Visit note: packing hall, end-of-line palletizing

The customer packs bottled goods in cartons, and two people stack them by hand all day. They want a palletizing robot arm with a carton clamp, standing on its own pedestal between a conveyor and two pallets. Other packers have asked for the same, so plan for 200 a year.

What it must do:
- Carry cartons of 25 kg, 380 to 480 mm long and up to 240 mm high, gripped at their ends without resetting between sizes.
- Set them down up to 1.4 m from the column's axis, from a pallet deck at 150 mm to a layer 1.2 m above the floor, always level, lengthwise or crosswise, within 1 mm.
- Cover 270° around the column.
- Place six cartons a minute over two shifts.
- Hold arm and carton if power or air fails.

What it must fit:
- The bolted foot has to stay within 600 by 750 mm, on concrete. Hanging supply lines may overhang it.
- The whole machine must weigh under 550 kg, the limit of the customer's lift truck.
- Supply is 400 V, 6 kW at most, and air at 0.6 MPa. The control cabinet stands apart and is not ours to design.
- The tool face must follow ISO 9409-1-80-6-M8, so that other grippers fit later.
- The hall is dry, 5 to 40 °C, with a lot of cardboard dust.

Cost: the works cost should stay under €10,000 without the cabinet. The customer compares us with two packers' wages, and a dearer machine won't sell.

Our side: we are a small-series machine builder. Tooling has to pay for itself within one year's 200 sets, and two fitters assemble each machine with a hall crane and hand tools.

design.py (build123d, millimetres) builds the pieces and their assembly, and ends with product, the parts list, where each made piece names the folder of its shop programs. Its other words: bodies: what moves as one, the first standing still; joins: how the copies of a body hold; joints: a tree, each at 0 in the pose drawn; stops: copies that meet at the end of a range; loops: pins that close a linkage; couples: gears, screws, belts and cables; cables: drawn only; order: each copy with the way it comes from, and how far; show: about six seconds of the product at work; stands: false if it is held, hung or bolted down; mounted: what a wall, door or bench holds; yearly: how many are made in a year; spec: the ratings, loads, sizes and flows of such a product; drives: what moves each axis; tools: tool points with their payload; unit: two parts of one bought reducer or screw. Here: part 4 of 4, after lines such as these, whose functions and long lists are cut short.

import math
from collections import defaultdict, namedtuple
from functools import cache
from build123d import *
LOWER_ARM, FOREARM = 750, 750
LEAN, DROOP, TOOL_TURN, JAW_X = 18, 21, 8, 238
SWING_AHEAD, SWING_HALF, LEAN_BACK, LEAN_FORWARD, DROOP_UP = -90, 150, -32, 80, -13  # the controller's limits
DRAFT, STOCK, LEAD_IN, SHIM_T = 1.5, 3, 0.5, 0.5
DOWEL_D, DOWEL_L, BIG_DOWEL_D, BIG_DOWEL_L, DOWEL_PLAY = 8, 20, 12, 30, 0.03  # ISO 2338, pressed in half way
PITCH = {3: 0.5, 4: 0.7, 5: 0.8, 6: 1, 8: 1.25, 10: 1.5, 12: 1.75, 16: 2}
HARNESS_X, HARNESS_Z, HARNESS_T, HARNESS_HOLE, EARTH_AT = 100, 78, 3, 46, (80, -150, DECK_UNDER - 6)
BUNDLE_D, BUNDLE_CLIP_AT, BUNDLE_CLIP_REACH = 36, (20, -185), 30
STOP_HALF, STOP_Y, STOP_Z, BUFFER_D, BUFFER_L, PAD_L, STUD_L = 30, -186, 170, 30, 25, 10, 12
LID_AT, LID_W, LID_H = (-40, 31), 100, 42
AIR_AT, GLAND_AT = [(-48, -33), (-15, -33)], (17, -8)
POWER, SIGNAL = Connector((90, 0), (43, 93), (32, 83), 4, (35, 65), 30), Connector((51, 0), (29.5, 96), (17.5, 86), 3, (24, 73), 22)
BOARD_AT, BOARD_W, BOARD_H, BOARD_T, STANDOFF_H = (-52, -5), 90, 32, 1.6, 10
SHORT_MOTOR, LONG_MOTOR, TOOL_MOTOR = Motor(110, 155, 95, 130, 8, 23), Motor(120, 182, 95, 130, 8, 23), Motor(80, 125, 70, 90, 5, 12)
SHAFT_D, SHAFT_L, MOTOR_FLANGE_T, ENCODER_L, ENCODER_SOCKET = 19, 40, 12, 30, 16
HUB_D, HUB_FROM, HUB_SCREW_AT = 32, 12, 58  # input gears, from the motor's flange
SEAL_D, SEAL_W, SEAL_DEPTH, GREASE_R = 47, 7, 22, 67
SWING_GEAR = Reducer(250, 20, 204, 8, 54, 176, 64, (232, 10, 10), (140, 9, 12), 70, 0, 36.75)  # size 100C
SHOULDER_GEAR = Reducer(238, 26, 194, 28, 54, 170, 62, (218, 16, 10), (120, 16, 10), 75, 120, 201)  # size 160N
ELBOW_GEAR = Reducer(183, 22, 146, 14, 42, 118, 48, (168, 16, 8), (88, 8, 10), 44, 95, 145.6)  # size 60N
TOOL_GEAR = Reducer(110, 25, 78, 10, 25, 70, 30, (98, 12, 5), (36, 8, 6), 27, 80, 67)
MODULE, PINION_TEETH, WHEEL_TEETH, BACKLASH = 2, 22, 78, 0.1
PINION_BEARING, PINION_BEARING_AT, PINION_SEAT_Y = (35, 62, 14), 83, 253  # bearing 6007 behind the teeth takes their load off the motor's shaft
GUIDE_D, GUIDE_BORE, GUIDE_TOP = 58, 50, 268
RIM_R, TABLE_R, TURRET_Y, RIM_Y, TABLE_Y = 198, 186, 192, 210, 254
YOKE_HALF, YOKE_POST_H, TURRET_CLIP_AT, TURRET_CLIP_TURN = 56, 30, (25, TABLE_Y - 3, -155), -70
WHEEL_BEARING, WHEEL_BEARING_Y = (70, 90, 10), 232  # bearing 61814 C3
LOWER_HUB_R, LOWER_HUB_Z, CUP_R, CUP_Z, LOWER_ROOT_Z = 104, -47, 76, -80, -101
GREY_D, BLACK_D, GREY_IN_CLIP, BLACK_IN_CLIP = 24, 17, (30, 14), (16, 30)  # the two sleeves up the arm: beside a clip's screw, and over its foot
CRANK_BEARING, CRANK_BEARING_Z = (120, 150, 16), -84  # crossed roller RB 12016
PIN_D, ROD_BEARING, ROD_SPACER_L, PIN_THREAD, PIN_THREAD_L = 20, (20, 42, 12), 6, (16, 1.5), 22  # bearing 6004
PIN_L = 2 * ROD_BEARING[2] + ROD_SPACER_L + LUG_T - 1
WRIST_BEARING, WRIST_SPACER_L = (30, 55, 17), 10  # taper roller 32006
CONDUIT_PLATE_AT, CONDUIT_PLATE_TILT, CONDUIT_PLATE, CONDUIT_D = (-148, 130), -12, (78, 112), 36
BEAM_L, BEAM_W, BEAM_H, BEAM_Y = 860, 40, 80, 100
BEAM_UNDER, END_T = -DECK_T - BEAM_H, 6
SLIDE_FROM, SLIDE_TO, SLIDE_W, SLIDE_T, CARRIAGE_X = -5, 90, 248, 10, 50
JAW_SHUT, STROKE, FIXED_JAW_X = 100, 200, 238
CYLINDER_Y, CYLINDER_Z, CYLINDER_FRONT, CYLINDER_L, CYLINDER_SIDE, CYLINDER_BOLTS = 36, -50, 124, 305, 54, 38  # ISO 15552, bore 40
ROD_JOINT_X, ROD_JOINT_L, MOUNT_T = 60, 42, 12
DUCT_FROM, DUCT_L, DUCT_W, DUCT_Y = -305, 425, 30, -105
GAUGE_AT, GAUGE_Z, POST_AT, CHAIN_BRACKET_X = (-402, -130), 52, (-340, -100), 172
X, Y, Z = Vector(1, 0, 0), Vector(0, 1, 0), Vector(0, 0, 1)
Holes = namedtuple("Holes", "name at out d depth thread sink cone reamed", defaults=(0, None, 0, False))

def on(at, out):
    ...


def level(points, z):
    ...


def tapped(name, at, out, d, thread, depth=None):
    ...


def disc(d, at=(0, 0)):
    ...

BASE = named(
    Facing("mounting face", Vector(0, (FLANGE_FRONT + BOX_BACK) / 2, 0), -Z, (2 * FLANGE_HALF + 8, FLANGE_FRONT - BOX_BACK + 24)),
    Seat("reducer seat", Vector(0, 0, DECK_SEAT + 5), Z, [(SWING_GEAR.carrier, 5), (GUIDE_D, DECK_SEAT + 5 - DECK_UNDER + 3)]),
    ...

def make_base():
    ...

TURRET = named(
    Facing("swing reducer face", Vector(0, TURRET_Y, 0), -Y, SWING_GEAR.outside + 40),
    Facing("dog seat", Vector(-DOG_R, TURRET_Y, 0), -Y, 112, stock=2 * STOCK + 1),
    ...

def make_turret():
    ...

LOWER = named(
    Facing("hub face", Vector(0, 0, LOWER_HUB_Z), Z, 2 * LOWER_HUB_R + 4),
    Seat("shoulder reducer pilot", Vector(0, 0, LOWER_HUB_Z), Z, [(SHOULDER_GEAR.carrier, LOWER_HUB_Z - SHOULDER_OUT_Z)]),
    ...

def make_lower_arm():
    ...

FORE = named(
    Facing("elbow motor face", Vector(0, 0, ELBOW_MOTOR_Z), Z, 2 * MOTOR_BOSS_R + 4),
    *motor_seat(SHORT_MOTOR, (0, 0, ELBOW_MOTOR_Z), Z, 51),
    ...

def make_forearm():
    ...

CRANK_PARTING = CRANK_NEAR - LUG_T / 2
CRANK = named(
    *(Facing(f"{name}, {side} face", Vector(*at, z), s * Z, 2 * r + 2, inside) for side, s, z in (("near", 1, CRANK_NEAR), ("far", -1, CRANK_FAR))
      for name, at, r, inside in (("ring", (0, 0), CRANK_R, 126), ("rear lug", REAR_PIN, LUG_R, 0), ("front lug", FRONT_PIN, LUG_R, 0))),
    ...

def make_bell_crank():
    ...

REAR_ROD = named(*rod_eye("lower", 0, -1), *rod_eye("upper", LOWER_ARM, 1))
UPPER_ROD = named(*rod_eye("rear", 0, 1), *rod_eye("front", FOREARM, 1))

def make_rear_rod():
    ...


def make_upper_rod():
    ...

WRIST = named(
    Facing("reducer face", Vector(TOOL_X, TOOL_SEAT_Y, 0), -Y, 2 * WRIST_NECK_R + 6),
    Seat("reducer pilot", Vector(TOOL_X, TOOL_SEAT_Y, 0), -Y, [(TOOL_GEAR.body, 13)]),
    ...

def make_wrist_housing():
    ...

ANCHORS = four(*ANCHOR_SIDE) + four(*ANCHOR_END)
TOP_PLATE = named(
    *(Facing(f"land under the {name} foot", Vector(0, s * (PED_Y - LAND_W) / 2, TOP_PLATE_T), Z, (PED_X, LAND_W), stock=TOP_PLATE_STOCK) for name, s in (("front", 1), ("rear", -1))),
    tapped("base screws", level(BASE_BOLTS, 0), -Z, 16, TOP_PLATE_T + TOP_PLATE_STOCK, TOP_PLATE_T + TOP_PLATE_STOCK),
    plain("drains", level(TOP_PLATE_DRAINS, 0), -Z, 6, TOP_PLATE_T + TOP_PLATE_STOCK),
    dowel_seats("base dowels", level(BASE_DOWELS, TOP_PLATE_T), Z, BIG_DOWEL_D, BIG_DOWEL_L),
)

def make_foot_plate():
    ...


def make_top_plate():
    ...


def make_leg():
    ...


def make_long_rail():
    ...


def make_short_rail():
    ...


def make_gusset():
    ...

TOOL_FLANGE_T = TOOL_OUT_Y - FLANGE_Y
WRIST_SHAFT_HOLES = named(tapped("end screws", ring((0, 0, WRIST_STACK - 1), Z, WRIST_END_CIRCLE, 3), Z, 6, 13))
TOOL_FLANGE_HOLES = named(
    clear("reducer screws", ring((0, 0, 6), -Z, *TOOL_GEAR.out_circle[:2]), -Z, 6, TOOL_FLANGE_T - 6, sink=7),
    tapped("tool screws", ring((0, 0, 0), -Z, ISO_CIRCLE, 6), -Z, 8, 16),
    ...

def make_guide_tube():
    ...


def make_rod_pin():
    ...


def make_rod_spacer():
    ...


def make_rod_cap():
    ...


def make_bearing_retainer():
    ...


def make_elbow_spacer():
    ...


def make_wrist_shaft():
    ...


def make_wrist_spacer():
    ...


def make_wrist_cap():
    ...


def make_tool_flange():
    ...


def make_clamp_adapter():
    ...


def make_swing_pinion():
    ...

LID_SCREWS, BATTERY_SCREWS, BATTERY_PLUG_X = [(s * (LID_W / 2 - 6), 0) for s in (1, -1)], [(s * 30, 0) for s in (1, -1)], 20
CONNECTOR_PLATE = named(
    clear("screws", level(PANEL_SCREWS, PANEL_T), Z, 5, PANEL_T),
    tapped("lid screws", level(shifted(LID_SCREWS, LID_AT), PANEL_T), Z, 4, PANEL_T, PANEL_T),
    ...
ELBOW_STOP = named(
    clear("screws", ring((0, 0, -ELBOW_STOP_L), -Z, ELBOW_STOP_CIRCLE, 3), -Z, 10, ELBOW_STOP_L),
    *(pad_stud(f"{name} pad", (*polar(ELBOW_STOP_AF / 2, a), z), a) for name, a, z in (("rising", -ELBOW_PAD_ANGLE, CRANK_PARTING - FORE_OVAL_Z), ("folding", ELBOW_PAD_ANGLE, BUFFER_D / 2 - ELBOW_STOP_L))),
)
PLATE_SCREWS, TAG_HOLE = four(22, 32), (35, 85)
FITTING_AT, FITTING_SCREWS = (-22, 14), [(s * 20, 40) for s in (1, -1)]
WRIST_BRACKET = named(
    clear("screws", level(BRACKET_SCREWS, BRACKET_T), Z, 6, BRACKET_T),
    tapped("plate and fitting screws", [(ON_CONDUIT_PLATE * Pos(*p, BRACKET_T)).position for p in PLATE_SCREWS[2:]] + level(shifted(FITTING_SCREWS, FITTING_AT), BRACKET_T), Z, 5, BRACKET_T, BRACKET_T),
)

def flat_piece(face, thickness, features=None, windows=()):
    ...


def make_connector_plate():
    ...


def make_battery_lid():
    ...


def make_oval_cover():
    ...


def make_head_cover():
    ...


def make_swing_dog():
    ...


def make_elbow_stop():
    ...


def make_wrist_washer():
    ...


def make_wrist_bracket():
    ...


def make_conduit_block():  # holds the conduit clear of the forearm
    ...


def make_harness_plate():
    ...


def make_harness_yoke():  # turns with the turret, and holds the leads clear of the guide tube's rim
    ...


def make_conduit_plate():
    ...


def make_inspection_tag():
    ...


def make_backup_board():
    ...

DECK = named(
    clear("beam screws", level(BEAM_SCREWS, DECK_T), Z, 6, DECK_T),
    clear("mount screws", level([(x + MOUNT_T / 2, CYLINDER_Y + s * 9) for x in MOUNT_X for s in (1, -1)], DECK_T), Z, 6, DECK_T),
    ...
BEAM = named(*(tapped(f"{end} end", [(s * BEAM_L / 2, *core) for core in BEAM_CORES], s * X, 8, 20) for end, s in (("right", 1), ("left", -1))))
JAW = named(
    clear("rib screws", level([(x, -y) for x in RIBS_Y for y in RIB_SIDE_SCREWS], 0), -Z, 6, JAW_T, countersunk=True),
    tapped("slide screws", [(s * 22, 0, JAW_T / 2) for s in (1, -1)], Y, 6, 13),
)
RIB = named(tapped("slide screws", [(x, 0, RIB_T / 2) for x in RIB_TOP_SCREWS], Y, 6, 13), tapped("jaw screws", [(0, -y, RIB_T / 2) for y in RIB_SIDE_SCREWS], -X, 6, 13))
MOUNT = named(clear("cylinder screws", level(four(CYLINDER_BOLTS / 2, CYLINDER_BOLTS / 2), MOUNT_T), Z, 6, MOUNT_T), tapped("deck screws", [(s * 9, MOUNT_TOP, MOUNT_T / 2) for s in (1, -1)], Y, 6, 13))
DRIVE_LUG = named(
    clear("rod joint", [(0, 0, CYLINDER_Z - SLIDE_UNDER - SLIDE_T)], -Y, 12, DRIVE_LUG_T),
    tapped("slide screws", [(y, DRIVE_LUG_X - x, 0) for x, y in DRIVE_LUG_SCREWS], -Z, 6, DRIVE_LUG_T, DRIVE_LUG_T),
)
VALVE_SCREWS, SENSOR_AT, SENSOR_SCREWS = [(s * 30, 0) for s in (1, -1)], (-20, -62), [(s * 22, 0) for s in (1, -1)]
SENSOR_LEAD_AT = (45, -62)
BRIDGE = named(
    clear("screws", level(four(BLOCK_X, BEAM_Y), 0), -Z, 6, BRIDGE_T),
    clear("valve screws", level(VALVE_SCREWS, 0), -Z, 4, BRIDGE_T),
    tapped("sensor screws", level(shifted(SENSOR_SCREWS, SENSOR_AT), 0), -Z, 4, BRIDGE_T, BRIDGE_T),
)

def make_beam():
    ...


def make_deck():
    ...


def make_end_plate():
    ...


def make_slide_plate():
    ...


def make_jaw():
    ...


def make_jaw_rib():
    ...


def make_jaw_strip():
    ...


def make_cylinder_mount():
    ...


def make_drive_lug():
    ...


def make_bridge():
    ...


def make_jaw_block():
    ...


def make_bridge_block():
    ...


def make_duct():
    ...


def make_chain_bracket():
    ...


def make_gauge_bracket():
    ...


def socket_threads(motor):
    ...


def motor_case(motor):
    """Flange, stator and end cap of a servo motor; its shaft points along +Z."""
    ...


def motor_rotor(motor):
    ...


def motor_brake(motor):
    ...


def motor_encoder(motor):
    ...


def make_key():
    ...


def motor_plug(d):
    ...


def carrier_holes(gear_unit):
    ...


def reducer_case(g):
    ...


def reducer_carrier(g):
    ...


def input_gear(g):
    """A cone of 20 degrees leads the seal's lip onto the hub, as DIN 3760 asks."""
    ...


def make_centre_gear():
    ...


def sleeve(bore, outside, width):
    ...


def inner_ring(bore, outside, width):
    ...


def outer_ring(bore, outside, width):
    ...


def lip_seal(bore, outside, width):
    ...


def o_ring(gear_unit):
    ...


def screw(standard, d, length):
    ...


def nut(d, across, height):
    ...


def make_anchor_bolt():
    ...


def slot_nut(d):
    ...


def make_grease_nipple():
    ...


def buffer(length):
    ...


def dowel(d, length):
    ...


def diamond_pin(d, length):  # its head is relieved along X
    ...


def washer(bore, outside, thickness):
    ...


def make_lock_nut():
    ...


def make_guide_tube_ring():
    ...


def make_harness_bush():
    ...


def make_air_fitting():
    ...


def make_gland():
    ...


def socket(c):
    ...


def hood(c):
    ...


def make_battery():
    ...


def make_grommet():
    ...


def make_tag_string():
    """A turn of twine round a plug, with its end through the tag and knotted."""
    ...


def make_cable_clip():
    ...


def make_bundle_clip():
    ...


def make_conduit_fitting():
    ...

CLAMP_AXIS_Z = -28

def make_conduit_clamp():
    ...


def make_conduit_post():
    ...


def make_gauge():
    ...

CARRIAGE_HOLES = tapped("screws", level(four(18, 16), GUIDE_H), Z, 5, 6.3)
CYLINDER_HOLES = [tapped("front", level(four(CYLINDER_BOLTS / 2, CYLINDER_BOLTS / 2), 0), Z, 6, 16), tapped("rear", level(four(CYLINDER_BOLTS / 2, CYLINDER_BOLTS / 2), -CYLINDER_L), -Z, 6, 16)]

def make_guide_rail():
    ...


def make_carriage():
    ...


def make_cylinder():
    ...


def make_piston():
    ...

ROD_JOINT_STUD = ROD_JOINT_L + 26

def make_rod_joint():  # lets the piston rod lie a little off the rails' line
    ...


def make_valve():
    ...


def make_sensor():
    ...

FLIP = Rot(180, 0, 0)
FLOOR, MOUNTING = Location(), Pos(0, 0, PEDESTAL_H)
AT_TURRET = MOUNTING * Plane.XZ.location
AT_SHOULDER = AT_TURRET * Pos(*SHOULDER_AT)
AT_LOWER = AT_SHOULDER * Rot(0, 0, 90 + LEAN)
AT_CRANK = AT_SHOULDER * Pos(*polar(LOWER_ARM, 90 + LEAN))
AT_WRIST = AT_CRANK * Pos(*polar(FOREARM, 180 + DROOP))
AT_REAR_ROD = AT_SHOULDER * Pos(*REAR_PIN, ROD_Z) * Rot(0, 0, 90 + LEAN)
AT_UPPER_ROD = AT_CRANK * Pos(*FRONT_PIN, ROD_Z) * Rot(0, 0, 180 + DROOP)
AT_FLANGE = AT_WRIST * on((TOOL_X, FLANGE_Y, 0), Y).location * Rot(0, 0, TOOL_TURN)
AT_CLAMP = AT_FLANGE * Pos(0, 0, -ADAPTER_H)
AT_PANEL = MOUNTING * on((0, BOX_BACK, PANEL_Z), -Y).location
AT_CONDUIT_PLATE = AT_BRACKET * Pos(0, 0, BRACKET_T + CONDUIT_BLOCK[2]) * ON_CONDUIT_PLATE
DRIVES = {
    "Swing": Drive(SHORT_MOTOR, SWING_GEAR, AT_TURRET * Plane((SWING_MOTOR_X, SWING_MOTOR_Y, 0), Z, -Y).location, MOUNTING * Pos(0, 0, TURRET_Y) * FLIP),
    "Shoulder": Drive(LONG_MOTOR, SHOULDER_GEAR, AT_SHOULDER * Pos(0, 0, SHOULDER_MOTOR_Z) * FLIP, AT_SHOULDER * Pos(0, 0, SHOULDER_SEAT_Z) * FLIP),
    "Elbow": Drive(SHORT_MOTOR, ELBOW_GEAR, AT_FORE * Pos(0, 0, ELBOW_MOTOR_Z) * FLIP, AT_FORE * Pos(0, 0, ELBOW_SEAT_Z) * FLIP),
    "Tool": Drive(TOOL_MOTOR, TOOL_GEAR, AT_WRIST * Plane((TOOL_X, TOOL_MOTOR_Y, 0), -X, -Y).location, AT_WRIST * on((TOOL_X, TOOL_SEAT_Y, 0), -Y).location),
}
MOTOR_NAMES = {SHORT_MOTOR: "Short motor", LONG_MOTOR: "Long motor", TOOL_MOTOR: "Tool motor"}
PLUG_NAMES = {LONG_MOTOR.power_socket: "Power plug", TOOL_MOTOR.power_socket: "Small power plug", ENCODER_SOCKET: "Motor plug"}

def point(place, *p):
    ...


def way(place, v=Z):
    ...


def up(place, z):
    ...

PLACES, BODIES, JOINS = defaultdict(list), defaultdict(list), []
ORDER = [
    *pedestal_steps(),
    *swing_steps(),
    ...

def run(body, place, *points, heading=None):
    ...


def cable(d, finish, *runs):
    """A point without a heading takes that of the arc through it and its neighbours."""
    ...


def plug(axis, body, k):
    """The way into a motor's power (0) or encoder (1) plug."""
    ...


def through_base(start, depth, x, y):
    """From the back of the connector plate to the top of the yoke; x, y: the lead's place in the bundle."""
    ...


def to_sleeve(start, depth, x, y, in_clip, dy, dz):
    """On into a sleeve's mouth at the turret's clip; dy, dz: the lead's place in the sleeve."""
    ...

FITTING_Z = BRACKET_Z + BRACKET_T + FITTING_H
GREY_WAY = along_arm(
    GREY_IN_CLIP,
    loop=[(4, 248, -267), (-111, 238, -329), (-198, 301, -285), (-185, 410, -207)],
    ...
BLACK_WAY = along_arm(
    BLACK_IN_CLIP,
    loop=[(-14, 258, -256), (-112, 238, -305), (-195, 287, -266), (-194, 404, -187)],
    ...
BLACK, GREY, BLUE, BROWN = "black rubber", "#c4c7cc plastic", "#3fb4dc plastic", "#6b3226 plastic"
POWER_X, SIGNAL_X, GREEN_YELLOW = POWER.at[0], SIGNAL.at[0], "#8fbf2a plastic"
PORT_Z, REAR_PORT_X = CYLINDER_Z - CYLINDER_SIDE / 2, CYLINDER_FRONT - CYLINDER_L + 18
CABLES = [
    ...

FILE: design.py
    cable(4, GREEN_YELLOW, to_sleeve((POWER_X, 0), 10, 0, -5, GREY_IN_CLIP, 6, -7), GREY_WAY[2:8], run("lower arm", AT_LOWER, (124, -54, -153), (100, -33, -121), (60, -12, -104), (28, -2, -87), (6, 0, CUP_Z + 1))),
    # axes 1 and 2: power with brake, and encoder
    cable(9, BROWN, through_base((POWER_X - 9, 8), 10, 6, -12), run("turret", AT_TURRET, (8, 337, 29), (31, 398, 125), (79, 429, 135)), plug("Swing", "turret", 0)),
    cable(6, BLACK, through_base((SIGNAL_X - 5, 20), 10, 14, -5), run("turret", AT_TURRET, (17, 341, 23), (29, 424, 114), (78, 461, 121)), plug("Swing", "turret", 1)),
    cable(9, BROWN, through_base((POWER_X - 9, -8), 10, -6, -12), run("turret", AT_TURRET, (-10, 334, 42), (-24, 350, 140), (-24, 395, 212)), plug("Shoulder", "turret", 0)),
    cable(6, BLACK, through_base((SIGNAL_X - 5, -20), 10, -14, -5), run("turret", AT_TURRET, (-19, 332, 33), (-21, 350, 158), (-41, 396, 244)), plug("Shoulder", "turret", 1)),
    # axes 3 and 4, and the clamp's air and signals, as far as their sleeves
    *(cable(9, GREY, to_sleeve((POWER_X + 9, s * 8), 10, s * 5, 1, GREY_IN_CLIP, s * 5, 0)) for s in (1, -1)),
    *(cable(6, GREY, to_sleeve((SIGNAL_X + 5, s * 12), 10, s * 13, 5, GREY_IN_CLIP, 0, s * 7)) for s in (1, -1)),
    cable(8, BLUE, to_sleeve(AIR_AT[1], 12, -5, 12, BLACK_IN_CLIP, -3, 0)),
    cable(6, BLACK, to_sleeve(GLAND_AT, 0, 4, 13, BLACK_IN_CLIP, 4, 0)),
    # woven sleeves: the grey one, 22 inside, holds the four leads and the earth; the black one, 15 inside, the hose and the signal lead
    cable(GREY_D, GREY, GREY_WAY, run("wrist", AT_WRIST, *((FITTING_AT[0] + dx, FITTING_AT[1], FITTING_Z) for dx in (30, -28)), heading=-X)),
    cable(BLACK_D, BLACK, BLACK_WAY, run("wrist", AT_WRIST, (14, 44, 108), heading=-X)),
    cable(9, GREY, run("forearm", AT_CRANK, (-66, 118, 96), (-106, 70, 130), (-139, -4, 178)), plug("Elbow", "forearm", 0)),
    cable(6, GREY, run("forearm", AT_CRANK, (-54, 126, 94), (-61, 78, 142), (-119, 12, 196)), plug("Elbow", "forearm", 1)),
    # at the wrist: the thick end of the black sleeve, the leads of axis 4, then hose and blue signal lead into the clamp's conduit
    cable(24, BLACK, run("wrist", AT_WRIST, (14, 44, 108), (-55, 44, 108), (-100, 54, 108), (-128, 72, 108))),
    cable(9, BLACK, run("wrist", AT_WRIST, (FITTING_AT[0] - 28, 10, FITTING_Z), heading=-X), run("wrist", AT_WRIST, (-150, 12, 106), (-233, 30, 86), (-259, 48, 30)), plug("Tool", "wrist", 0)),
    cable(6, BLACK, run("wrist", AT_WRIST, (FITTING_AT[0] - 28, 19, FITTING_Z), heading=-X), run("wrist", AT_WRIST, (-143, 30, 108), (-217, 49, 73), (-242, 72, 24)), plug("Tool", "wrist", 1)),
    cable(8, BLUE, run("wrist", AT_WRIST, (16, 50, 104), (14, 72, 102), (-30, 98, 92), (-80, 112, 84), (-128, 116, 80)), run("wrist", AT_CONDUIT_PLATE, (6, -8, CLAMP_AXIS_Z))),
    cable(6, BLUE, run("wrist", AT_WRIST, (-128, 72, 108), (-178, 62, 106), (-205, 0, 98), (-222, 10, 74), (-196, 70, 62), (-175, 116, 74)), run("wrist", AT_CONDUIT_PLATE, (-6, -8, CLAMP_AXIS_Z))),
    cable(CONDUIT_D, "#15161f plastic", run("wrist", AT_CONDUIT_PLATE, (0, -8, CLAMP_AXIS_Z), (0, 60, CLAMP_AXIS_Z), (0, 100, CLAMP_AXIS_Z)), run("wrist", AT_WRIST, (-185, 272, 60), (-260, 236, 60), (-340, 187, 62)), run("clamp", AT_WRIST, (-440, 126, 78), (-482, 72, 110)), run("clamp", AT_CLAMP, (*POST_AT, 130), (*POST_AT, 94))),
    # on the clamp: supply to the valve, gauge, its pressure switch, signal lead, carton sensor, both ports of the cylinder, its two switches
    cable(8, BLUE, run("clamp", AT_CLAMP, (POST_AT[0] + 12, DUCT_Y - 4, 26), *((x, DUCT_Y - 4, 26) for x in (DUCT_FROM, 100, 130)), (175, -75, 28), (225, -20, 10), (215, 0, -70), (140, 0, -100), (90, 0, -110), (38, 0, -113))),
    cable(6, BLUE, run("clamp", AT_CLAMP, (POST_AT[0] - 14, POST_AT[1], 26), (-378, -88, 40), (GAUGE_AT[0], -100, GAUGE_Z), (GAUGE_AT[0], GAUGE_AT[1] + 14, GAUGE_Z))),
    cable(4, BLUE, run("clamp", AT_CLAMP, (GAUGE_AT[0] + 20, GAUGE_AT[1] - 6, GAUGE_Z), (-362, -134, 42), (POST_AT[0] - 5, -126, 24), (POST_AT[0], POST_AT[1] - 14, 20))),
    cable(6, BLACK, run("clamp", AT_CLAMP, (POST_AT[0] + 14, DUCT_Y + 5, 26), *((x, DUCT_Y + 5, 26) for x in (DUCT_FROM, 100, 130)), (170, -62, 28), (218, -6, 10), (205, 0, -58), (130, 0, -88), (85, 11, -95), (56, 11, -95))),
    cable(4, BLACK, run("clamp", AT_CLAMP, (56, -11, -95), (76, -24, -98), (66, -56, -102), (*SENSOR_LEAD_AT, -118), (*SENSOR_LEAD_AT, -127), (28, -62, -141), (SENSOR_AT[0] + 16, SENSOR_AT[1], -140))),
    cable(6, BLUE, run("clamp", AT_CLAMP, (13, 25, -113), (15, 45, -112), (80, 52, -106), (CYLINDER_FRONT - 18, CYLINDER_Y, -92), (CYLINDER_FRONT - 18, CYLINDER_Y, PORT_Z))),
    cable(14, "#26262c plastic", run("clamp", AT_CLAMP, (-13, 25, -112), (-40, 62, -108), (-105, 68, -112), (-135, 110, -140), (-205, 125, -140), (-205, 70, -118), (REAR_PORT_X, CYLINDER_Y, -98), (REAR_PORT_X, CYLINDER_Y, PORT_Z))),
    *(cable(3, BLACK, run("clamp", AT_CLAMP, (x, CYLINDER_Y - 25.5, CYLINDER_Z), (x * 0.8, -5, -58), (x / 4, -11, -70), (x / 4, -11, -84))) for x in (CYLINDER_FRONT - 52, REAR_PORT_X + 34)),
    cable(14, "#26262c plastic", run("clamp", AT_CLAMP, (400, -131, -93), (260, -131, -93), (110, -133, -93), (76, -134, -116), (110, -134, -140)), run("jaw", AT_CLAMP, (200, -134, -140), (JAW_X + 20, -131, -132))),
    # encoder back-up: battery to board, with slack to lay the lid beside its window; board to the signal socket
    *(cable(1.6, colour, run("frame", AT_PANEL * Pos(dx, 0), *((LID_AT[0] + BATTERY_PLUG_X, LID_AT[1], z) for z in (-24, -70)), (LID_AT[0] - 10, 16, -105), *((BOARD_AT[0] - 30, BOARD_AT[1], z) for z in (-70, -9)))) for dx, colour in ((-1, "red plastic"), (1, BLACK))),
    cable(5, "red plastic", run("frame", AT_PANEL, (BOARD_AT[0] + 10, BOARD_AT[1] - 11, -9), (BOARD_AT[0] + 22, -8, -45), (SIGNAL_X - 20, 28, -42), (SIGNAL_X, 30, -10))),
]


def placed(name, piece):
    return [place * piece for place in PLACES[name]]


if __name__ == "__main__":
    assembly = Compound(children=[
        *placed("Foot plate", make_foot_plate()),  # Foot plate
        *placed("Leg", make_leg()),  # Leg
        *placed("Short rail", make_short_rail()),  # Short rail
        *placed("Long rail", make_long_rail()),  # Long rail
        *placed("Top plate", make_top_plate()),  # Top plate
        *placed("Gusset", make_gusset()),  # Gusset
        *placed("Anchor bolt", make_anchor_bolt()),  # Anchor bolt
        *placed("Turret", make_turret()),  # Turret
        *placed("Guide tube seal", lip_seal(GUIDE_D, 72, 8)),  # Guide tube seal
        *placed("Wheel bearing outer", outer_ring(*WHEEL_BEARING)),  # Wheel bearing outer
        *placed("Wheel bearing inner", inner_ring(*WHEEL_BEARING)),  # Wheel bearing inner
        *placed("Centre gear", make_centre_gear()),  # Centre gear
        *placed("Swing reducer case", reducer_case(SWING_GEAR)),  # Swing reducer case
        *placed("Swing reducer carrier", reducer_carrier(SWING_GEAR)),  # Swing reducer carrier
        *placed("Swing O-ring", o_ring(SWING_GEAR)),  # Swing O-ring
        *placed("Swing dog", make_swing_dog()),  # Swing dog
        *placed("Base", make_base()),  # Base
        *placed("Guide tube", make_guide_tube()),  # Guide tube
        *placed("Buffer", buffer(BUFFER_L)),  # Buffer
        *placed("Stop pad", buffer(PAD_L)),  # Stop pad
        *placed("Guide tube ring", make_guide_tube_ring()),  # Guide tube ring
        *placed("Grease nipple", make_grease_nipple()),  # Grease nipple
        *placed("Harness plate", make_harness_plate()),  # Harness plate
        *placed("Harness bush", make_harness_bush()),  # Harness bush
        *placed("Bundle clip", make_bundle_clip()),  # Bundle clip
        *placed("Harness yoke", make_harness_yoke()),  # Harness yoke
        *placed("Yoke post", sleeve(6.4, 12, YOKE_POST_H)),  # Yoke post
        *placed("Earth lug", washer(6.4, 12, 1)),  # Earth lug
        *placed("Short motor case", motor_case(SHORT_MOTOR)),  # Short motor case
        *placed("Short motor rotor", motor_rotor(SHORT_MOTOR)),  # Short motor rotor
        *placed("Short motor brake", motor_brake(SHORT_MOTOR)),  # Short motor brake
        *placed("Short motor encoder", motor_encoder(SHORT_MOTOR)),  # Short motor encoder
        *placed("Key", make_key()),  # Key
        *placed("Swing pinion", make_swing_pinion()),  # Swing pinion
        *placed("Pinion bearing inner", inner_ring(*PINION_BEARING)),  # Pinion bearing inner
        *placed("Pinion bearing outer", outer_ring(*PINION_BEARING)),  # Pinion bearing outer
        *placed("Motor plug", motor_plug(ENCODER_SOCKET)),  # Motor plug
        *placed("Power plug", motor_plug(LONG_MOTOR.power_socket)),  # Power plug
        *placed("Small power plug", motor_plug(TOOL_MOTOR.power_socket)),  # Small power plug
        *placed("Shoulder reducer case", reducer_case(SHOULDER_GEAR)),  # Shoulder reducer case
        *placed("Shoulder reducer carrier", reducer_carrier(SHOULDER_GEAR)),  # Shoulder reducer carrier
        *placed("Shoulder O-ring", o_ring(SHOULDER_GEAR)),  # Shoulder O-ring
        *placed("Lower arm", make_lower_arm()),  # Lower arm
        *placed("Oval cover", make_oval_cover()),  # Oval cover
        *placed("Bell crank", make_bell_crank()),  # Bell crank
        *placed("Crank bearing outer", outer_ring(*CRANK_BEARING)),  # Crank bearing outer
        *placed("Crank bearing inner", inner_ring(*CRANK_BEARING)),  # Crank bearing inner
        *placed("Outer crank shim", washer(CRANK_BEARING[1] - 10, CRANK_BEARING[1] - 0.2, SHIM_T)),  # Outer crank shim
        *placed("Bearing retainer", make_bearing_retainer()),  # Bearing retainer
        *placed("Inner crank shim", washer(CRANK_BEARING[0] + 0.2, CRANK_BEARING[0] + 8, SHIM_T)),  # Inner crank shim
        *placed("Elbow spacer", make_elbow_spacer()),  # Elbow spacer
        *placed("Forearm", make_forearm()),  # Forearm
        *placed("Elbow stop", make_elbow_stop()),  # Elbow stop
        *placed("Elbow reducer case", reducer_case(ELBOW_GEAR)),  # Elbow reducer case
        *placed("Elbow reducer carrier", reducer_carrier(ELBOW_GEAR)),  # Elbow reducer carrier
        *placed("Elbow O-ring", o_ring(ELBOW_GEAR)),  # Elbow O-ring
        *placed("Elbow input gear", input_gear(ELBOW_GEAR)),  # Elbow input gear
        *placed("Input seal", lip_seal(HUB_D, SEAL_D, SEAL_W)),  # Input seal
        *placed("Head cover", make_head_cover()),  # Head cover
        *placed("Cable clip", make_cable_clip()),  # Cable clip
        *placed("Nut M6", nut(6, 10, 5.2)),  # Nut M6
        *placed("Rear rod", make_rear_rod()),  # Rear rod
        *placed("Rod bearing outer", outer_ring(*ROD_BEARING)),  # Rod bearing outer
        *placed("Rod bearing inner", inner_ring(*ROD_BEARING)),  # Rod bearing inner
        *placed("Rod spacer", make_rod_spacer()),  # Rod spacer
        *placed("Rod pin", make_rod_pin()),  # Rod pin
        *placed("Washer M16", sleeve(17, 30, 3)),  # Washer M16
        *placed("Lock nut", make_lock_nut()),  # Lock nut
        *placed("Rod cap", make_rod_cap()),  # Rod cap
        *placed("Long motor case", motor_case(LONG_MOTOR)),  # Long motor case
        *placed("Long motor rotor", motor_rotor(LONG_MOTOR)),  # Long motor rotor
        *placed("Long motor brake", motor_brake(LONG_MOTOR)),  # Long motor brake
        *placed("Long motor encoder", motor_encoder(LONG_MOTOR)),  # Long motor encoder
        *placed("Shoulder input gear", input_gear(SHOULDER_GEAR)),  # Shoulder input gear
        *placed("Wrist housing", make_wrist_housing()),  # Wrist housing
        *placed("Tool reducer case", reducer_case(TOOL_GEAR)),  # Tool reducer case
        *placed("Tool reducer carrier", reducer_carrier(TOOL_GEAR)),  # Tool reducer carrier
        *placed("Tool O-ring", o_ring(TOOL_GEAR)),  # Tool O-ring
        *placed("Tool motor case", motor_case(TOOL_MOTOR)),  # Tool motor case
        *placed("Tool motor rotor", motor_rotor(TOOL_MOTOR)),  # Tool motor rotor
        *placed("Tool motor brake", motor_brake(TOOL_MOTOR)),  # Tool motor brake
        *placed("Tool motor encoder", motor_encoder(TOOL_MOTOR)),  # Tool motor encoder
        *placed("Tool input gear", input_gear(TOOL_GEAR)),  # Tool input gear
        *placed("Tool flange", make_tool_flange()),  # Tool flange
        *placed("Dowel", dowel(DOWEL_D, DOWEL_L)),  # Dowel
        *placed("Big dowel", dowel(BIG_DOWEL_D, BIG_DOWEL_L)),  # Big dowel
        *placed("Diamond pin", diamond_pin(DOWEL_D, DOWEL_L)),  # Diamond pin
        *placed("Big diamond pin", diamond_pin(BIG_DOWEL_D, BIG_DOWEL_L)),  # Big diamond pin
        *placed("Wrist shaft", make_wrist_shaft()),  # Wrist shaft
        *placed("Wrist washer", make_wrist_washer()),  # Wrist washer
        *placed("Wrist spacer", make_wrist_spacer()),  # Wrist spacer
        *placed("Wrist seal", lip_seal(40, WRIST_BEARING[1], 7)),  # Wrist seal
        *placed("Wrist bearing inner", inner_ring(*WRIST_BEARING)),  # Wrist bearing inner
        *placed("Wrist bearing outer", outer_ring(*WRIST_BEARING)),  # Wrist bearing outer
        *placed("Wrist shim", washer(45, WRIST_BEARING[1] - 0.2, SHIM_T)),  # Wrist shim
        *placed("Wrist cap", make_wrist_cap()),  # Wrist cap
        *placed("Upper rod", make_upper_rod()),  # Upper rod
        *placed("Deck", make_deck()),  # Deck
        *placed("Beam", make_beam()),  # Beam
        *placed("Slot nut M6", slot_nut(6)),  # Slot nut M6
        *placed("Slot nut M5", slot_nut(5)),  # Slot nut M5
        *placed("Duct", make_duct()),  # Duct
        *placed("Gauge bracket", make_gauge_bracket()),  # Gauge bracket
        *placed("Gauge", make_gauge()),  # Gauge
        *placed("Nut M12", nut(12, 18, 6)),  # Nut M12
        *placed("Conduit post", make_conduit_post()),  # Conduit post
        *placed("Chain bracket", make_chain_bracket()),  # Chain bracket
        *placed("Cylinder", make_cylinder()),  # Cylinder
        *placed("Piston", make_piston()),  # Piston
        *placed("Cylinder mount", make_cylinder_mount()),  # Cylinder mount
        *placed("Guide rail", make_guide_rail()),  # Guide rail
        *placed("Carriage", make_carriage()),  # Carriage
        *placed("Drive lug", make_drive_lug()),  # Drive lug
        *placed("Rod joint", make_rod_joint()),  # Rod joint
        *placed("Jaw", make_jaw()),  # Jaw
        *placed("Jaw rib", make_jaw_rib()),  # Jaw rib
        *placed("Slide plate", make_slide_plate()),  # Slide plate
        *placed("Jaw strip", make_jaw_strip()),  # Jaw strip
        *placed("Washer M5", washer(5.3, 10, 1)),  # Washer M5
        *placed("Jaw block", make_jaw_block()),  # Jaw block
        *placed("End plate", make_end_plate()),  # End plate
        *placed("Bridge", make_bridge()),  # Bridge
        *placed("Valve", make_valve()),  # Valve
        *placed("Sensor", make_sensor()),  # Sensor
        *placed("Grommet", make_grommet()),  # Grommet
        *placed("Bridge block", make_bridge_block()),  # Bridge block
        *placed("Clamp adapter", make_clamp_adapter()),  # Clamp adapter
        *placed("Wrist bracket", make_wrist_bracket()),  # Wrist bracket
        *placed("Conduit fitting", make_conduit_fitting()),  # Conduit fitting
        *placed("Conduit block", make_conduit_block()),  # Conduit block
        *placed("Conduit plate", make_conduit_plate()),  # Conduit plate
        *placed("Conduit clamp", make_conduit_clamp()),  # Conduit clamp
        *placed("Connector plate", make_connector_plate()),  # Connector plate
        *placed("Stand-off", flat_piece(disc(4.2), STANDOFF_H, windows=[disc(3)])),  # Stand-off
        *placed("Air fitting", make_air_fitting()),  # Air fitting
        *placed("Gland", make_gland()),  # Gland
        *placed("Gland nut", nut(25, 32, 6)),  # Gland nut
        *placed("Backup board", make_backup_board()),  # Backup board
        *placed("Socket", socket(SIGNAL)),  # Socket
        *placed("Power socket", socket(POWER)),  # Power socket
        *placed("Battery lid", make_battery_lid()),  # Battery lid
        *placed("Battery", make_battery()),  # Battery
        *placed("Hood", hood(SIGNAL)),  # Hood
        *placed("Power hood", hood(POWER)),  # Power hood
        *placed("Inspection tag", make_inspection_tag()),  # Inspection tag
        *placed("Tag string", make_tag_string()),  # Tag string
        *placed("Screw M10x35", screw("ISO4762", 10, 35)),  # Screw M10x35
        *placed("Screw M10x45", screw("ISO4762", 10, 45)),  # Screw M10x45
        *placed("Screw M12x35", screw("ISO4762", 12, 35)),  # Screw M12x35
        *placed("Button screw M6x8", screw("ISO7380", 6, 8)),  # Button screw M6x8
        *placed("Screw M6x12", screw("ISO4762", 6, 12)),  # Screw M6x12
        *placed("Screw M6x10", screw("ISO4762", 6, 10)),  # Screw M6x10
        *placed("Screw M16x45", screw("ISO4762", 16, 45)),  # Screw M16x45
        *placed("Screw M6x30", screw("ISO4762", 6, 30)),  # Screw M6x30
        *placed("Screw M8x25", screw("ISO4762", 8, 25)),  # Screw M8x25
        *placed("Screw M8x40", screw("ISO4762", 8, 40)),  # Screw M8x40
        *placed("Screw M10x40", screw("ISO4762", 10, 40)),  # Screw M10x40
        *placed("Button screw M4x10", screw("ISO7380", 4, 10)),  # Button screw M4x10
        *placed("Screw M5x16", screw("ISO4762", 5, 16)),  # Screw M5x16
        *placed("Screw M10x130", screw("ISO4762", 10, 130)),  # Screw M10x130
        *placed("Screw M10x80", screw("ISO4762", 10, 80)),  # Screw M10x80
        *placed("Button screw M6x10", screw("ISO7380", 6, 10)),  # Button screw M6x10
        *placed("Button screw M6x12", screw("ISO7380", 6, 12)),  # Button screw M6x12
        *placed("Button screw M6x16", screw("ISO7380", 6, 16)),  # Button screw M6x16
        *placed("Screw M3x10", screw("ISO4762", 3, 10)),  # Screw M3x10
        *placed("Screw M5x35", screw("ISO4762", 5, 35)),  # Screw M5x35
        *placed("Screw M5x20", screw("ISO4762", 5, 20)),  # Screw M5x20
        *placed("Screw M6x25", screw("ISO4762", 6, 25)),  # Screw M6x25
        *placed("Screw M4x12", screw("ISO4762", 4, 12)),  # Screw M4x12
        *placed("Screw M6x20", screw("ISO4762", 6, 20)),  # Screw M6x20
        *placed("Screw M5x12", screw("ISO4762", 5, 12)),  # Screw M5x12
        *placed("Countersunk screw M6x20", screw("ISO10642", 6, 20)),  # Countersunk screw M6x20
        *placed("Screw M6x50", screw("ISO4762", 6, 50)),  # Screw M6x50
        *placed("Screw M8x20", screw("ISO4762", 8, 20)),  # Screw M8x20
        *placed("Screw M6x45", screw("ISO4762", 6, 45)),  # Screw M6x45
        *placed("Screw M8x35", screw("ISO4762", 8, 35)),  # Screw M8x35
        *placed("Screw M6x16", screw("ISO4762", 6, 16)),  # Screw M6x16
        *placed("Button screw M5x8", screw("ISO7380", 5, 8)),  # Button screw M5x8
        *placed("Screw M5x40", screw("ISO4762", 5, 40)),  # Screw M5x40
        *placed("Button screw M5x16", screw("ISO7380", 5, 16)),  # Button screw M5x16
        *placed("Screw M3x6", screw("ISO4762", 3, 6)),  # Screw M3x6
        *placed("Button screw M4x8", screw("ISO7380", 4, 8)),  # Button screw M4x8
        *placed("Button screw M3x8", screw("ISO7380", 3, 8)),  # Button screw M3x8
        *placed("Button screw M5x10", screw("ISO7380", 5, 10)),  # Button screw M5x10
        *placed("Button screw M4x6", screw("ISO7380", 4, 6)),  # Button screw M4x6
    ])

# ================================================================ the product
YELLOW, LIGHT_GREY, ANODISED, PALE = "#f0a81e paint", "#bcc4cc paint", "anodised aluminium", "#dedbd0 paint"
S235, DC01, AL6061, A356 = "mild steel S235", "steel DC01", "aluminium 6061-T6", "aluminium A356"  # the foundry treats its A356 to T6 before it is machined


def threads(*features):
    """The tapped holes among features, as a piece lists them."""
    holes = [h for h in features if isinstance(h, Holes) and h.thread]
    return [{"male": False, "d": h.d, "pitch": PITCH[h.d], "from": list(p - h.out * (h.sink[1] if h.sink else 0)), "to": list(p - h.out * h.thread)} for h in holes for p in h.at]


def thread(male, d, pitch, z0, z1, place=FLOOR):
    return [{"male": male, "d": d, "pitch": pitch, "from": point(place, 0, 0, z0), "to": point(place, 0, 0, z1)}]


def made(name, material, finish, features=None, more=()):
    listed = threads(*(features or {}).values()) + list(more)
    return {name: {"folder": name.lower().replace(" ", "_"), "material": material, "finish": finish} | ({"threads": listed} if listed else {})}


def bought(name, sold_as, finish, material, grams, listed=None):
    return {name: {"bought": sold_as, "finish": finish, "material": material, "grams": grams} | ({"threads": listed} if listed else {})}


def motor_pieces(motor, sold_as, grams):
    name, stubs = MOTOR_NAMES[motor], [t for p, d in socket_threads(motor) for t in thread(True, d, 1, 2, 12, on(p, X).location)]
    return (
        bought(f"{name} case", sold_as, "#17171b paint", "aluminium", grams * 0.67, stubs)
        | bought(f"{name} rotor", sold_as, "steel", "steel", grams * 0.24, thread(False, 6, 1, SHAFT_L, SHAFT_L - 16))
        | bought(f"{name} brake", sold_as, "blackened steel", "steel", motor.side**2 // 25)
        | bought(f"{name} encoder", sold_as, "#1f6b3a plastic", "PC", grams * 0.02)
    )


def plug_piece(d, sold_as, grams):
    return bought(PLUG_NAMES[d], f"keyed circular plug M{d}, {sold_as}", "nickel", "brass", grams, thread(False, d, 1, 2, 12))


def reducer_pieces(axis, sold_as, grams, finish="blackened steel"):
    g = DRIVES[axis].gear
    return (
        bought(f"{axis} reducer case", sold_as, finish, "steel", grams * 0.42)
        | bought(f"{axis} reducer carrier", sold_as, "steel", "steel", grams * 0.58, threads(carrier_holes(g)))
        | (bought(f"{axis} input gear", sold_as, "steel", "steel", 230) if g.input else bought("Centre gear", sold_as, "steel", "steel", 2900))
        | {f"{axis} O-ring": {"bought": f"ORING {g.body + 5}x2", "material": "rubber NBR"}}
    )


def bearing_pieces(name, sold_as, grams):
    return bought(f"{name} inner", sold_as, "steel", "steel", grams * 0.4) | bought(f"{name} outer", sold_as, "steel", "steel", grams * 0.6)


STANDARDS = {"Screw": "ISO4762", "Button screw": "ISO7380", "Countersunk screw": "ISO10642"}
PAINTED_OVER = ("Screw M10x45", "Screw M3x10")
AIR_CYLINDER, PROFILE_GUIDE = "air cylinder ISO 15552 40 x 200 with two reed switches", "linear guide, size 20 x 300, with narrow carriage"
POWER_CONNECTOR = "modular heavy-duty connector size 10B, 9 poles 690 V 40 A, 12 poles 400 V 10 A and earth, housing and hood"
SIGNAL_CONNECTOR = "narrow heavy-duty connector size 16A, 25 poles and earth, 250 V 10 A, housing and hood"
PIECES = (

    made("Foot plate", S235, LIGHT_GREY)
    | made("Top plate", S235, LIGHT_GREY, TOP_PLATE)
    | made("Leg", S235, LIGHT_GREY)
    | made("Long rail", S235, LIGHT_GREY)
    | made("Short rail", S235, LIGHT_GREY)
    | made("Gusset", S235, LIGHT_GREY)
    | made("Base", "cast iron", YELLOW, BASE)
    | made("Turret", "cast iron", YELLOW, TURRET)
    | made("Lower arm", "ductile iron", YELLOW, LOWER)
    | made("Forearm", A356, YELLOW, FORE)
    | made("Bell crank", "ductile iron", YELLOW, CRANK)
    | made("Rear rod", "ductile iron", YELLOW, REAR_ROD)
    | made("Upper rod", "ductile iron", YELLOW, UPPER_ROD)
    | made("Wrist housing", A356, YELLOW, WRIST)
    | made("Guide tube", "structural steel S355", "blackened steel")
    | made("Swing pinion", "case-hardening steel 16MnCr5", "steel")  # its flanks are also ground after hardening
    | made("Swing dog", "structural steel S355", YELLOW)
    | made("Rod pin", "alloy steel 42CrMo4", "blackened steel", more=thread(True, *PIN_THREAD, PIN_L + 3, PIN_L + PIN_THREAD_L))
    | made("Rod spacer", "steel C45", "blackened steel")
    | made("Rod cap", AL6061, YELLOW)
    | made("Bearing retainer", "steel C45", YELLOW)
    | made("Elbow spacer", "aluminium 7075-T6", YELLOW)
    | made("Elbow stop", AL6061, YELLOW, ELBOW_STOP)
    | made("Wrist shaft", "alloy steel 42CrMo4", "blackened steel", WRIST_SHAFT_HOLES)
    | made("Wrist washer", "structural steel S355", "blackened steel")
    | made("Wrist spacer", "steel C45", "blackened steel")
    | made("Wrist cap", AL6061, YELLOW)
    | made("Tool flange", "aluminium 7075-T6", ANODISED, TOOL_FLANGE_HOLES)
    | made("Clamp adapter", AL6061, ANODISED)
    | made("Harness plate", DC01, "#3c3c42 paint")
    | made("Harness yoke", DC01, "#3c3c42 paint")
    | made("Connector plate", S235, YELLOW, CONNECTOR_PLATE)
    | made("Battery lid", DC01, "#3c3c42 paint")
    | made("Oval cover", DC01, "#2e2628 paint")
    | made("Head cover", DC01, YELLOW)
    | made("Conduit block", AL6061, "#17171b paint")
    | made("Wrist bracket", "structural steel S355", "#17171b paint", WRIST_BRACKET)
    | made("Conduit plate", S235, "#5c5a62 paint")
    | made("Inspection tag", "PP", "#e6e4bc plastic")
    | made("Backup board", "FR4", "green plastic")
    | made("Deck", AL6061, PALE, DECK)
    | made("Beam", "aluminium 6063-T6", ANODISED, BEAM)
    | made("End plate", AL6061, PALE)
    | made("Slide plate", AL6061, PALE)
    | made("Jaw", AL6061, ANODISED, JAW)
    | made("Jaw rib", AL6061, PALE, RIB)
    | made("Jaw strip", "rubber NBR", "#1f5a44 rubber")
    | made("Cylinder mount", AL6061, ANODISED, MOUNT)
    | made("Drive lug", AL6061, ANODISED, DRIVE_LUG)
    | made("Bridge", AL6061, PALE, BRIDGE)
    | made("Bridge block", AL6061, "#4a484e paint")
    | made("Jaw block", AL6061, "#4a484e paint")
    | made("Duct", "aluminium 6063-T6", PALE)
    | made("Chain bracket", "aluminium 6063-T6", "#e8e8ea paint")
    | made("Gauge bracket", "aluminium 5052-H32", PALE)
    | motor_pieces(SHORT_MOTOR, "AC servo motor 110 frame, 400 V 1.8 kW, 5.7 N m at 3000 rpm, 4500 rpm at most, with shaft seal, 24 V brake and 17-bit absolute encoder", 6500)
    | motor_pieces(LONG_MOTOR, "AC servo motor 120 frame, 400 V 3 kW, 9.55 N m at 3000 rpm, 4500 rpm at most, with 24 V brake and 17-bit absolute encoder", 9900)
    | motor_pieces(TOOL_MOTOR, "AC servo motor 80 frame, 400 V 750 W, 2.4 N m at 3000 rpm, with 24 V brake and 17-bit absolute encoder", 2900)
    | reducer_pieces("Swing", "hollow cycloidal reducer, 250 across, 36.75:1, 980 N m, with main bearings and centre gear", 17500)
    | reducer_pieces("Shoulder", "cycloidal reducer, 238 across, 201:1, 1600 N m, with main bearings and input gear", 22100, YELLOW)
    | reducer_pieces("Elbow", "cycloidal reducer, 183 across, 145.6:1, 600 N m, with main bearings and input gear", 8900)
    | reducer_pieces("Tool", "cycloidal reducer, 110 across, 67:1, 122 N m, with main bearings and input gear", 2300)
    | bearing_pieces("Wheel bearing", "ball bearing 61814 C3, 70 x 90 x 10", 140)
    | bearing_pieces("Pinion bearing", "ball bearing 6007, 35 x 62 x 14", 150)
    | bearing_pieces("Crank bearing", "crossed roller bearing RB 12016 UU, 120 x 150 x 16", 720)
    | bearing_pieces("Wrist bearing", "taper roller bearing 32006, 30 x 55 x 17", 170)
    | {f"Rod bearing {part}": {"bought": "BEARING 6004"} for part in ("inner", "outer")}
    | bought("Input seal", "radial shaft seal 32 x 47 x 7", "#5a3326 rubber", "rubber FKM", 12)
    | bought("Guide tube seal", "radial shaft seal 58 x 72 x 8", BLACK, "rubber NBR", 20)
    | bought("Wrist seal", "radial shaft seal 40 x 55 x 7", BLACK, "rubber NBR", 14)
    | bought("Key", "parallel key DIN 6885 A 6 x 6 x 22", "steel", "steel", 6)
    | plug_piece(ENCODER_SOCKET, "7 poles, for an encoder", 45)
    | plug_piece(LONG_MOTOR.power_socket, "5 poles and earth, 630 V 30 A", 90)
    | plug_piece(TOOL_MOTOR.power_socket, "5 poles and earth, 630 V 8 A", 30)
    | bought("Grease nipple", "grease nipple DIN 71412 A M6", "zinc steel", "steel", 3, thread(True, 6, 1, 0, -6))
    | bought("Buffer", f"polyurethane buffer {BUFFER_D} x {BUFFER_L}, 95 Shore A, with M8 stud", "#dc9a2c rubber", "TPU", 35, thread(True, 8, 1.25, 0, -STUD_L))
    | bought("Stop pad", f"polyurethane buffer {BUFFER_D} x {PAD_L}, 95 Shore A, with M8 stud", BLACK, "TPU", 20, thread(True, 8, 1.25, 0, -STUD_L))
    | bought("Lock nut", "lock nut DIN 985 M16 x 1.5", YELLOW, "steel", 30, thread(False, *PIN_THREAD, 0, 16))
    | bought("Wrist shim", "shim ring DIN 988, 45 x 55, in steps of 0.05", "steel", "steel", 3)
    | bought("Inner crank shim", "laminated shim ring 120 x 128", "steel", "steel", 6)
    | bought("Outer crank shim", "laminated shim ring 140 x 150", "steel", "steel", 9)
    | bought("Harness bush", f"slit rubber cable grommet with tie collar, for a {HARNESS_HOLE} mm hole", BLACK, "rubber NBR", 17)
    | bought("Bundle clip", f"rubber-lined P-clip {BUNDLE_D} mm", "zinc steel", "steel", 24)
    | bought("Yoke post", f"spacer sleeve 6.4 x 12 x {YOKE_POST_H}", "zinc steel", "steel", 19)
    | bought("Earth lug", "earth ring terminal M6, serrated", "nickel", "brass", 0.7)
    | bought("Anchor bolt", "floor anchor M16 with nut and washer", "blackened steel", "steel", 120)
    | bought("Air fitting", "self-closing bulkhead air coupling M12, with an 8 mm push-in behind", "nickel", "brass", 30, thread(True, 12, 1.25, 0, -16))
    | bought("Gland", "cable gland M25", "black plastic", "PA6", 22, thread(True, 25, 1.5, 0, -11))
    | bought("Gland nut", "gland lock nut M25", "black plastic", "PA6", 4, thread(False, 25, 1.5, 0, 6))
    | bought("Socket", SIGNAL_CONNECTOR, "#8e9096 paint", "aluminium", 110)
    | bought("Hood", SIGNAL_CONNECTOR, "#9a9ca2 paint", "aluminium", 190)
    | bought("Power socket", POWER_CONNECTOR, "#8e9096 paint", "aluminium", 200)
    | bought("Power hood", POWER_CONNECTOR, "#9a9ca2 paint", "aluminium", 320)
    | bought("Battery", "lithium battery pack 3.6 V 2.4 Ah with fuse, lead and JST XH plug", "#5a3f8f plastic", "ABS", 35, threads(tapped("screws", level(BATTERY_SCREWS, 0), Z, 3, 8)))  # the screws go into its case, beyond the cell's ends
    | bought("Grommet", "push-in rubber bush for a 12 mm hole", BLACK, "rubber NBR", 1)
    | bought("Tag string", "cotton twine 2 mm", "white plastic", "twine", 0.2)
    | bought("Cable clip", f"rubber-lined P-clip for two sleeves, {GREY_D} and {BLACK_D} mm", "zinc steel", "steel", 22)
    | bought("Conduit fitting", f"conduit end fitting {GREY_D} mm with foot", "nickel", "brass", 160)
    | bought("Conduit clamp", "conduit holder NW 36 with brass inserts", "#15161f plastic", "PA6", 110, threads(tapped("screws", level(PLATE_SCREWS[:2], 0), Z, 5, 12)))
    | bought("Conduit post", "conduit swivel end NW 36 with foot", "#15161f plastic", "PA6", 100)
    | bought("Gauge", "pressure gauge 40 mm, 0 to 1 MPa, with pressure switch", "#8a8a92 plastic", "ABS", 60, thread(True, 12, 1.25, 0, -14))
    | bought("Guide rail", PROFILE_GUIDE, "steel", "steel", 660)
    | bought("Carriage", PROFILE_GUIDE, "#b9b6ac paint", "steel", 300, threads(CARRIAGE_HOLES))
    | bought("Cylinder", AIR_CYLINDER, ANODISED, "aluminium", 950, threads(*CYLINDER_HOLES))
    | bought("Piston", AIR_CYLINDER, "chrome", "steel", 450, thread(True, 12, 1.25, 30, 54))
    | bought("Rod joint", "floating joint for a piston rod, M12 x 1.25", "zinc steel", "steel", 170, thread(False, 12, 1.25, 0, 20) + thread(True, 12, 1.25, ROD_JOINT_L, ROD_JOINT_STUD))
    | bought("Valve", "5/2 double solenoid valve 24 V 1.5 W on a base with pilot check valves, exhaust throttles and terminal box", "#38383e plastic", "aluminium", 330, threads(tapped("screws", level(VALVE_SCREWS, 0), -Z, 4, 9)))
    | bought("Sensor", "photoelectric carton sensor 24 V", "#e4e2da plastic", "ABS", 25)
    | {name: entry for d in (5, 6) for name, entry in bought(f"Slot nut M{d}", f"T-slot nut, slot 8, M{d}", "zinc steel", "steel", 14, thread(False, d, PITCH[d], -3, 7)).items()}
    | {"Guide tube ring": {"bought": f"ORING {GUIDE_D}x3.5", "material": "rubber NBR"}}
    | {"Dowel": {"bought": f"ISO2338 {DOWEL_D}x{DOWEL_L}"}, "Big dowel": {"bought": f"ISO2338 {BIG_DOWEL_D}x{BIG_DOWEL_L}"}}
    | bought("Diamond pin", f"hardened and ground diamond dowel pin {DOWEL_D} x {DOWEL_L}, shank p6, head g6", "steel", "steel", 6)
    | bought("Big diamond pin", f"hardened and ground diamond dowel pin {BIG_DOWEL_D} x {BIG_DOWEL_L}, shank p6, head g6", "steel", "steel", 21)
    | {"Stand-off": {"bought": "STANDOFF M3x10"}, "Washer M16": {"bought": "ISO7089 M16"}, "Washer M5": {"bought": "ISO7089 M5"}, "Nut M6": {"bought": "ISO4032 M6"}, "Nut M12": {"bought": "ISO4035 M12x1.25"}}
    | {name: {"bought": f"{STANDARDS[kind]} {name.split()[-1]}"} | ({"finish": YELLOW} if name in PAINTED_OVER else {}) for name in PLACES if (kind := name.rpartition(" ")[0]) in STANDARDS}
)


def hinge(name, fixed, moves, place, **more):
    return {"name": name, "type": "hinge", "on": fixed, "moves": moves, "at": point(place), "axis": way(place), **more}


def drive(joint, motor, k, rated, peak, speed):
    return {"joint": joint, "by": [f"{motor} case-{k}", f"{motor} rotor-{k}"], "rated": rated, "peak": peak, "speed": speed, "brake": True}


def move(seconds, **joints):
    return {"move": {name.replace("_", " "): value for name, value in joints.items()}, "seconds": seconds}


JAW_RANGE = [JAW_SHUT - JAW_X, JAW_SHUT + STROKE - JAW_X]
product = {
    "name": "Four-axis palletizing robot with carton clamp",
    "yearly": 200,
    "pieces": PIECES,
    "bodies": dict(BODIES),
    "joins": JOINS,
    "joints": [
        hinge("swing", "frame", "turret", up(MOUNTING, TURRET_Y - 20), range=[SWING_AHEAD - SWING_HALF, SWING_AHEAD + SWING_HALF]),
        hinge("shoulder", "turret", "lower arm", AT_SHOULDER, range=[LEAN_BACK - LEAN, LEAN_FORWARD - LEAN], after={"elbow": 20}),
        # The elbow's upper limit moves with the shoulder, as on any such linkage: the controller holds the forearm between 13 degrees above level
        # and 110 below, and its stop meets the bell crank at 14 above
        hinge("elbow", "lower arm", "forearm", up(AT_CRANK, -10), range=[-71, 52], after={"shoulder": 37}),
        # The axis's own range. With this clamp and its outside conduit the controller's tool window is set to -60 .. 120, a half turn
        hinge("tool turn", "wrist", "clamp", up(AT_FLANGE, TOOL_FLANGE_T + 15), range=[-360 - TOOL_TURN, 360 - TOOL_TURN]),
        hinge("crank", "lower arm", "crank", up(AT_CRANK, CRANK_PARTING)),
        hinge("rear rod", "turret", "rear rod", AT_REAR_ROD),
        hinge("wrist", "forearm", "wrist", AT_WRIST),
        hinge("upper rod", "crank", "upper rod", AT_UPPER_ROD),
        hinge("centre gear", "turret", "centre gear", up(MOUNTING, WHEEL_BEARING_Y + 5)),
        hinge("swing rotor", "turret", "swing rotor", DRIVES["Swing"].motor_at * FLIP),
        hinge("shoulder rotor", "turret", "shoulder rotor", DRIVES["Shoulder"].motor_at * FLIP),
        hinge("elbow rotor", "forearm", "elbow rotor", DRIVES["Elbow"].motor_at * FLIP),
        hinge("tool rotor", "wrist", "tool rotor", DRIVES["Tool"].motor_at * FLIP),
        {"name": "jaw", "type": "slide", "on": "clamp", "moves": "jaw", "at": point(AT_CLAMP, JAW_X + CARRIAGE_X, BEAM_Y, BEAM_UNDER - 10), "axis": way(AT_CLAMP, X), "range": JAW_RANGE},
    ],
    "stops": [{"joint": "jaw", "at": at, "between": ["Piston-1", "Cylinder-1"]} for at in JAW_RANGE],
    "loops": [
        {"between": ["rear rod", "crank"], "at": point(AT_REAR_ROD, LOWER_ARM, 0, 0), "axis": way(AT_REAR_ROD)},
        {"between": ["upper rod", "wrist"], "at": point(AT_UPPER_ROD, FOREARM, 0, 0), "axis": way(AT_UPPER_ROD)},
    ],
    "couples": [
        {"follows": "centre gear", "drive": "swing", "ratio": -SWING_GEAR.ratio, "between": ["Centre gear-1", "Swing reducer carrier-1"], "unit": True},
        {"follows": "swing rotor", "drive": "centre gear", "ratio": -WHEEL_TEETH / PINION_TEETH, "between": ["Swing pinion-1", "Centre gear-1"]},
        {"follows": "shoulder rotor", "drive": "shoulder", "ratio": SHOULDER_GEAR.ratio, "between": ["Shoulder input gear-1", "Shoulder reducer carrier-1"], "unit": True},
        {"follows": "elbow rotor", "drive": "elbow", "ratio": -ELBOW_GEAR.ratio, "between": ["Elbow input gear-1", "Elbow reducer carrier-1"], "unit": True},
        {"follows": "tool rotor", "drive": "tool turn", "ratio": -TOOL_GEAR.ratio, "between": ["Tool input gear-1", "Tool reducer carrier-1"], "unit": True},
    ],
    "drives": [  # motor torque x ratio x 0.8, or the reducer's rating where that is lower; the cylinder pulls at 0.6 and 0.7 MPa
        drive("swing", "Short motor", 1, 590, 1780, 135),
        drive("shoulder", "Long motor", 1, 1535, 4000, 110),
        drive("elbow", "Short motor", 2, 600, 1500, 140),
        drive("tool turn", "Tool motor", 1, 120, 244, 265),
        {"joint": "jaw", "by": ["Cylinder-1", "Piston-1"], "rated": 630, "peak": 730, "speed": 300},  # rubber on card, 0.6: two faces hold 756 N, three times a carton of 25 kg
    ],
    "tools": [{"on": "Tool flange-1", "at": point(AT_FLANGE), "payload_kg": 25}],  # the carton; the drives carry the clamp as well
    # Rails, all from the cabinet, which holds the four drives, the 24 V supply and the stop circuit that cuts the drives and sets the brakes:
    #   400 V motor phases, 5 / 8 / 5 / 2 A rated, three times that for a moment: power connector (axes 1 to 3 on its 40 A poles), then the 9 mm lead to each power plug
    #   24 V brakes, 0.9 A each: eight of its 10 A poles, and two more cores of the same leads
    #   5 V encoders, 0.2 A each, with their serial lines: signal connector, then the 6 mm lead to each encoder plug
    #   3.6 V encoder back-up, under 1 mA: battery, back-up board, signal connector
    #   24 V clamp, 0.5 A, for the valve, two reed switches, carton sensor and pressure switch: gland, black sleeve, wrist conduit, duct
    #   air at 0.6 MPa from a regulator at the cabinet: coupling, black sleeve, wrist conduit, valve, cylinder; the second coupling is spare
    "cables": CABLES,
    "order": ORDER,
    "show": [
        move(1.0, shoulder=22, elbow=2, jaw=50),
        move(0.6, jaw=-70),
        move(1.0, shoulder=-8, elbow=-6),
        move(1.4, swing=-110, tool_turn=90),
        move(1.0, shoulder=34, elbow=-20),
        move(0.5, jaw=0),
        move(1.5, swing=0, shoulder=0, elbow=0, tool_turn=0),
    ],
    "stands": False,
    "mounted": ["Foot plate-1", *(f"Anchor bolt-{k + 1}" for k in range(len(ANCHORS)))],
    "spec": {"grams": 430000, "volts": 400, "watts": 6000, "mates": [["Tool flange-1", "PCD 80"]]},
}
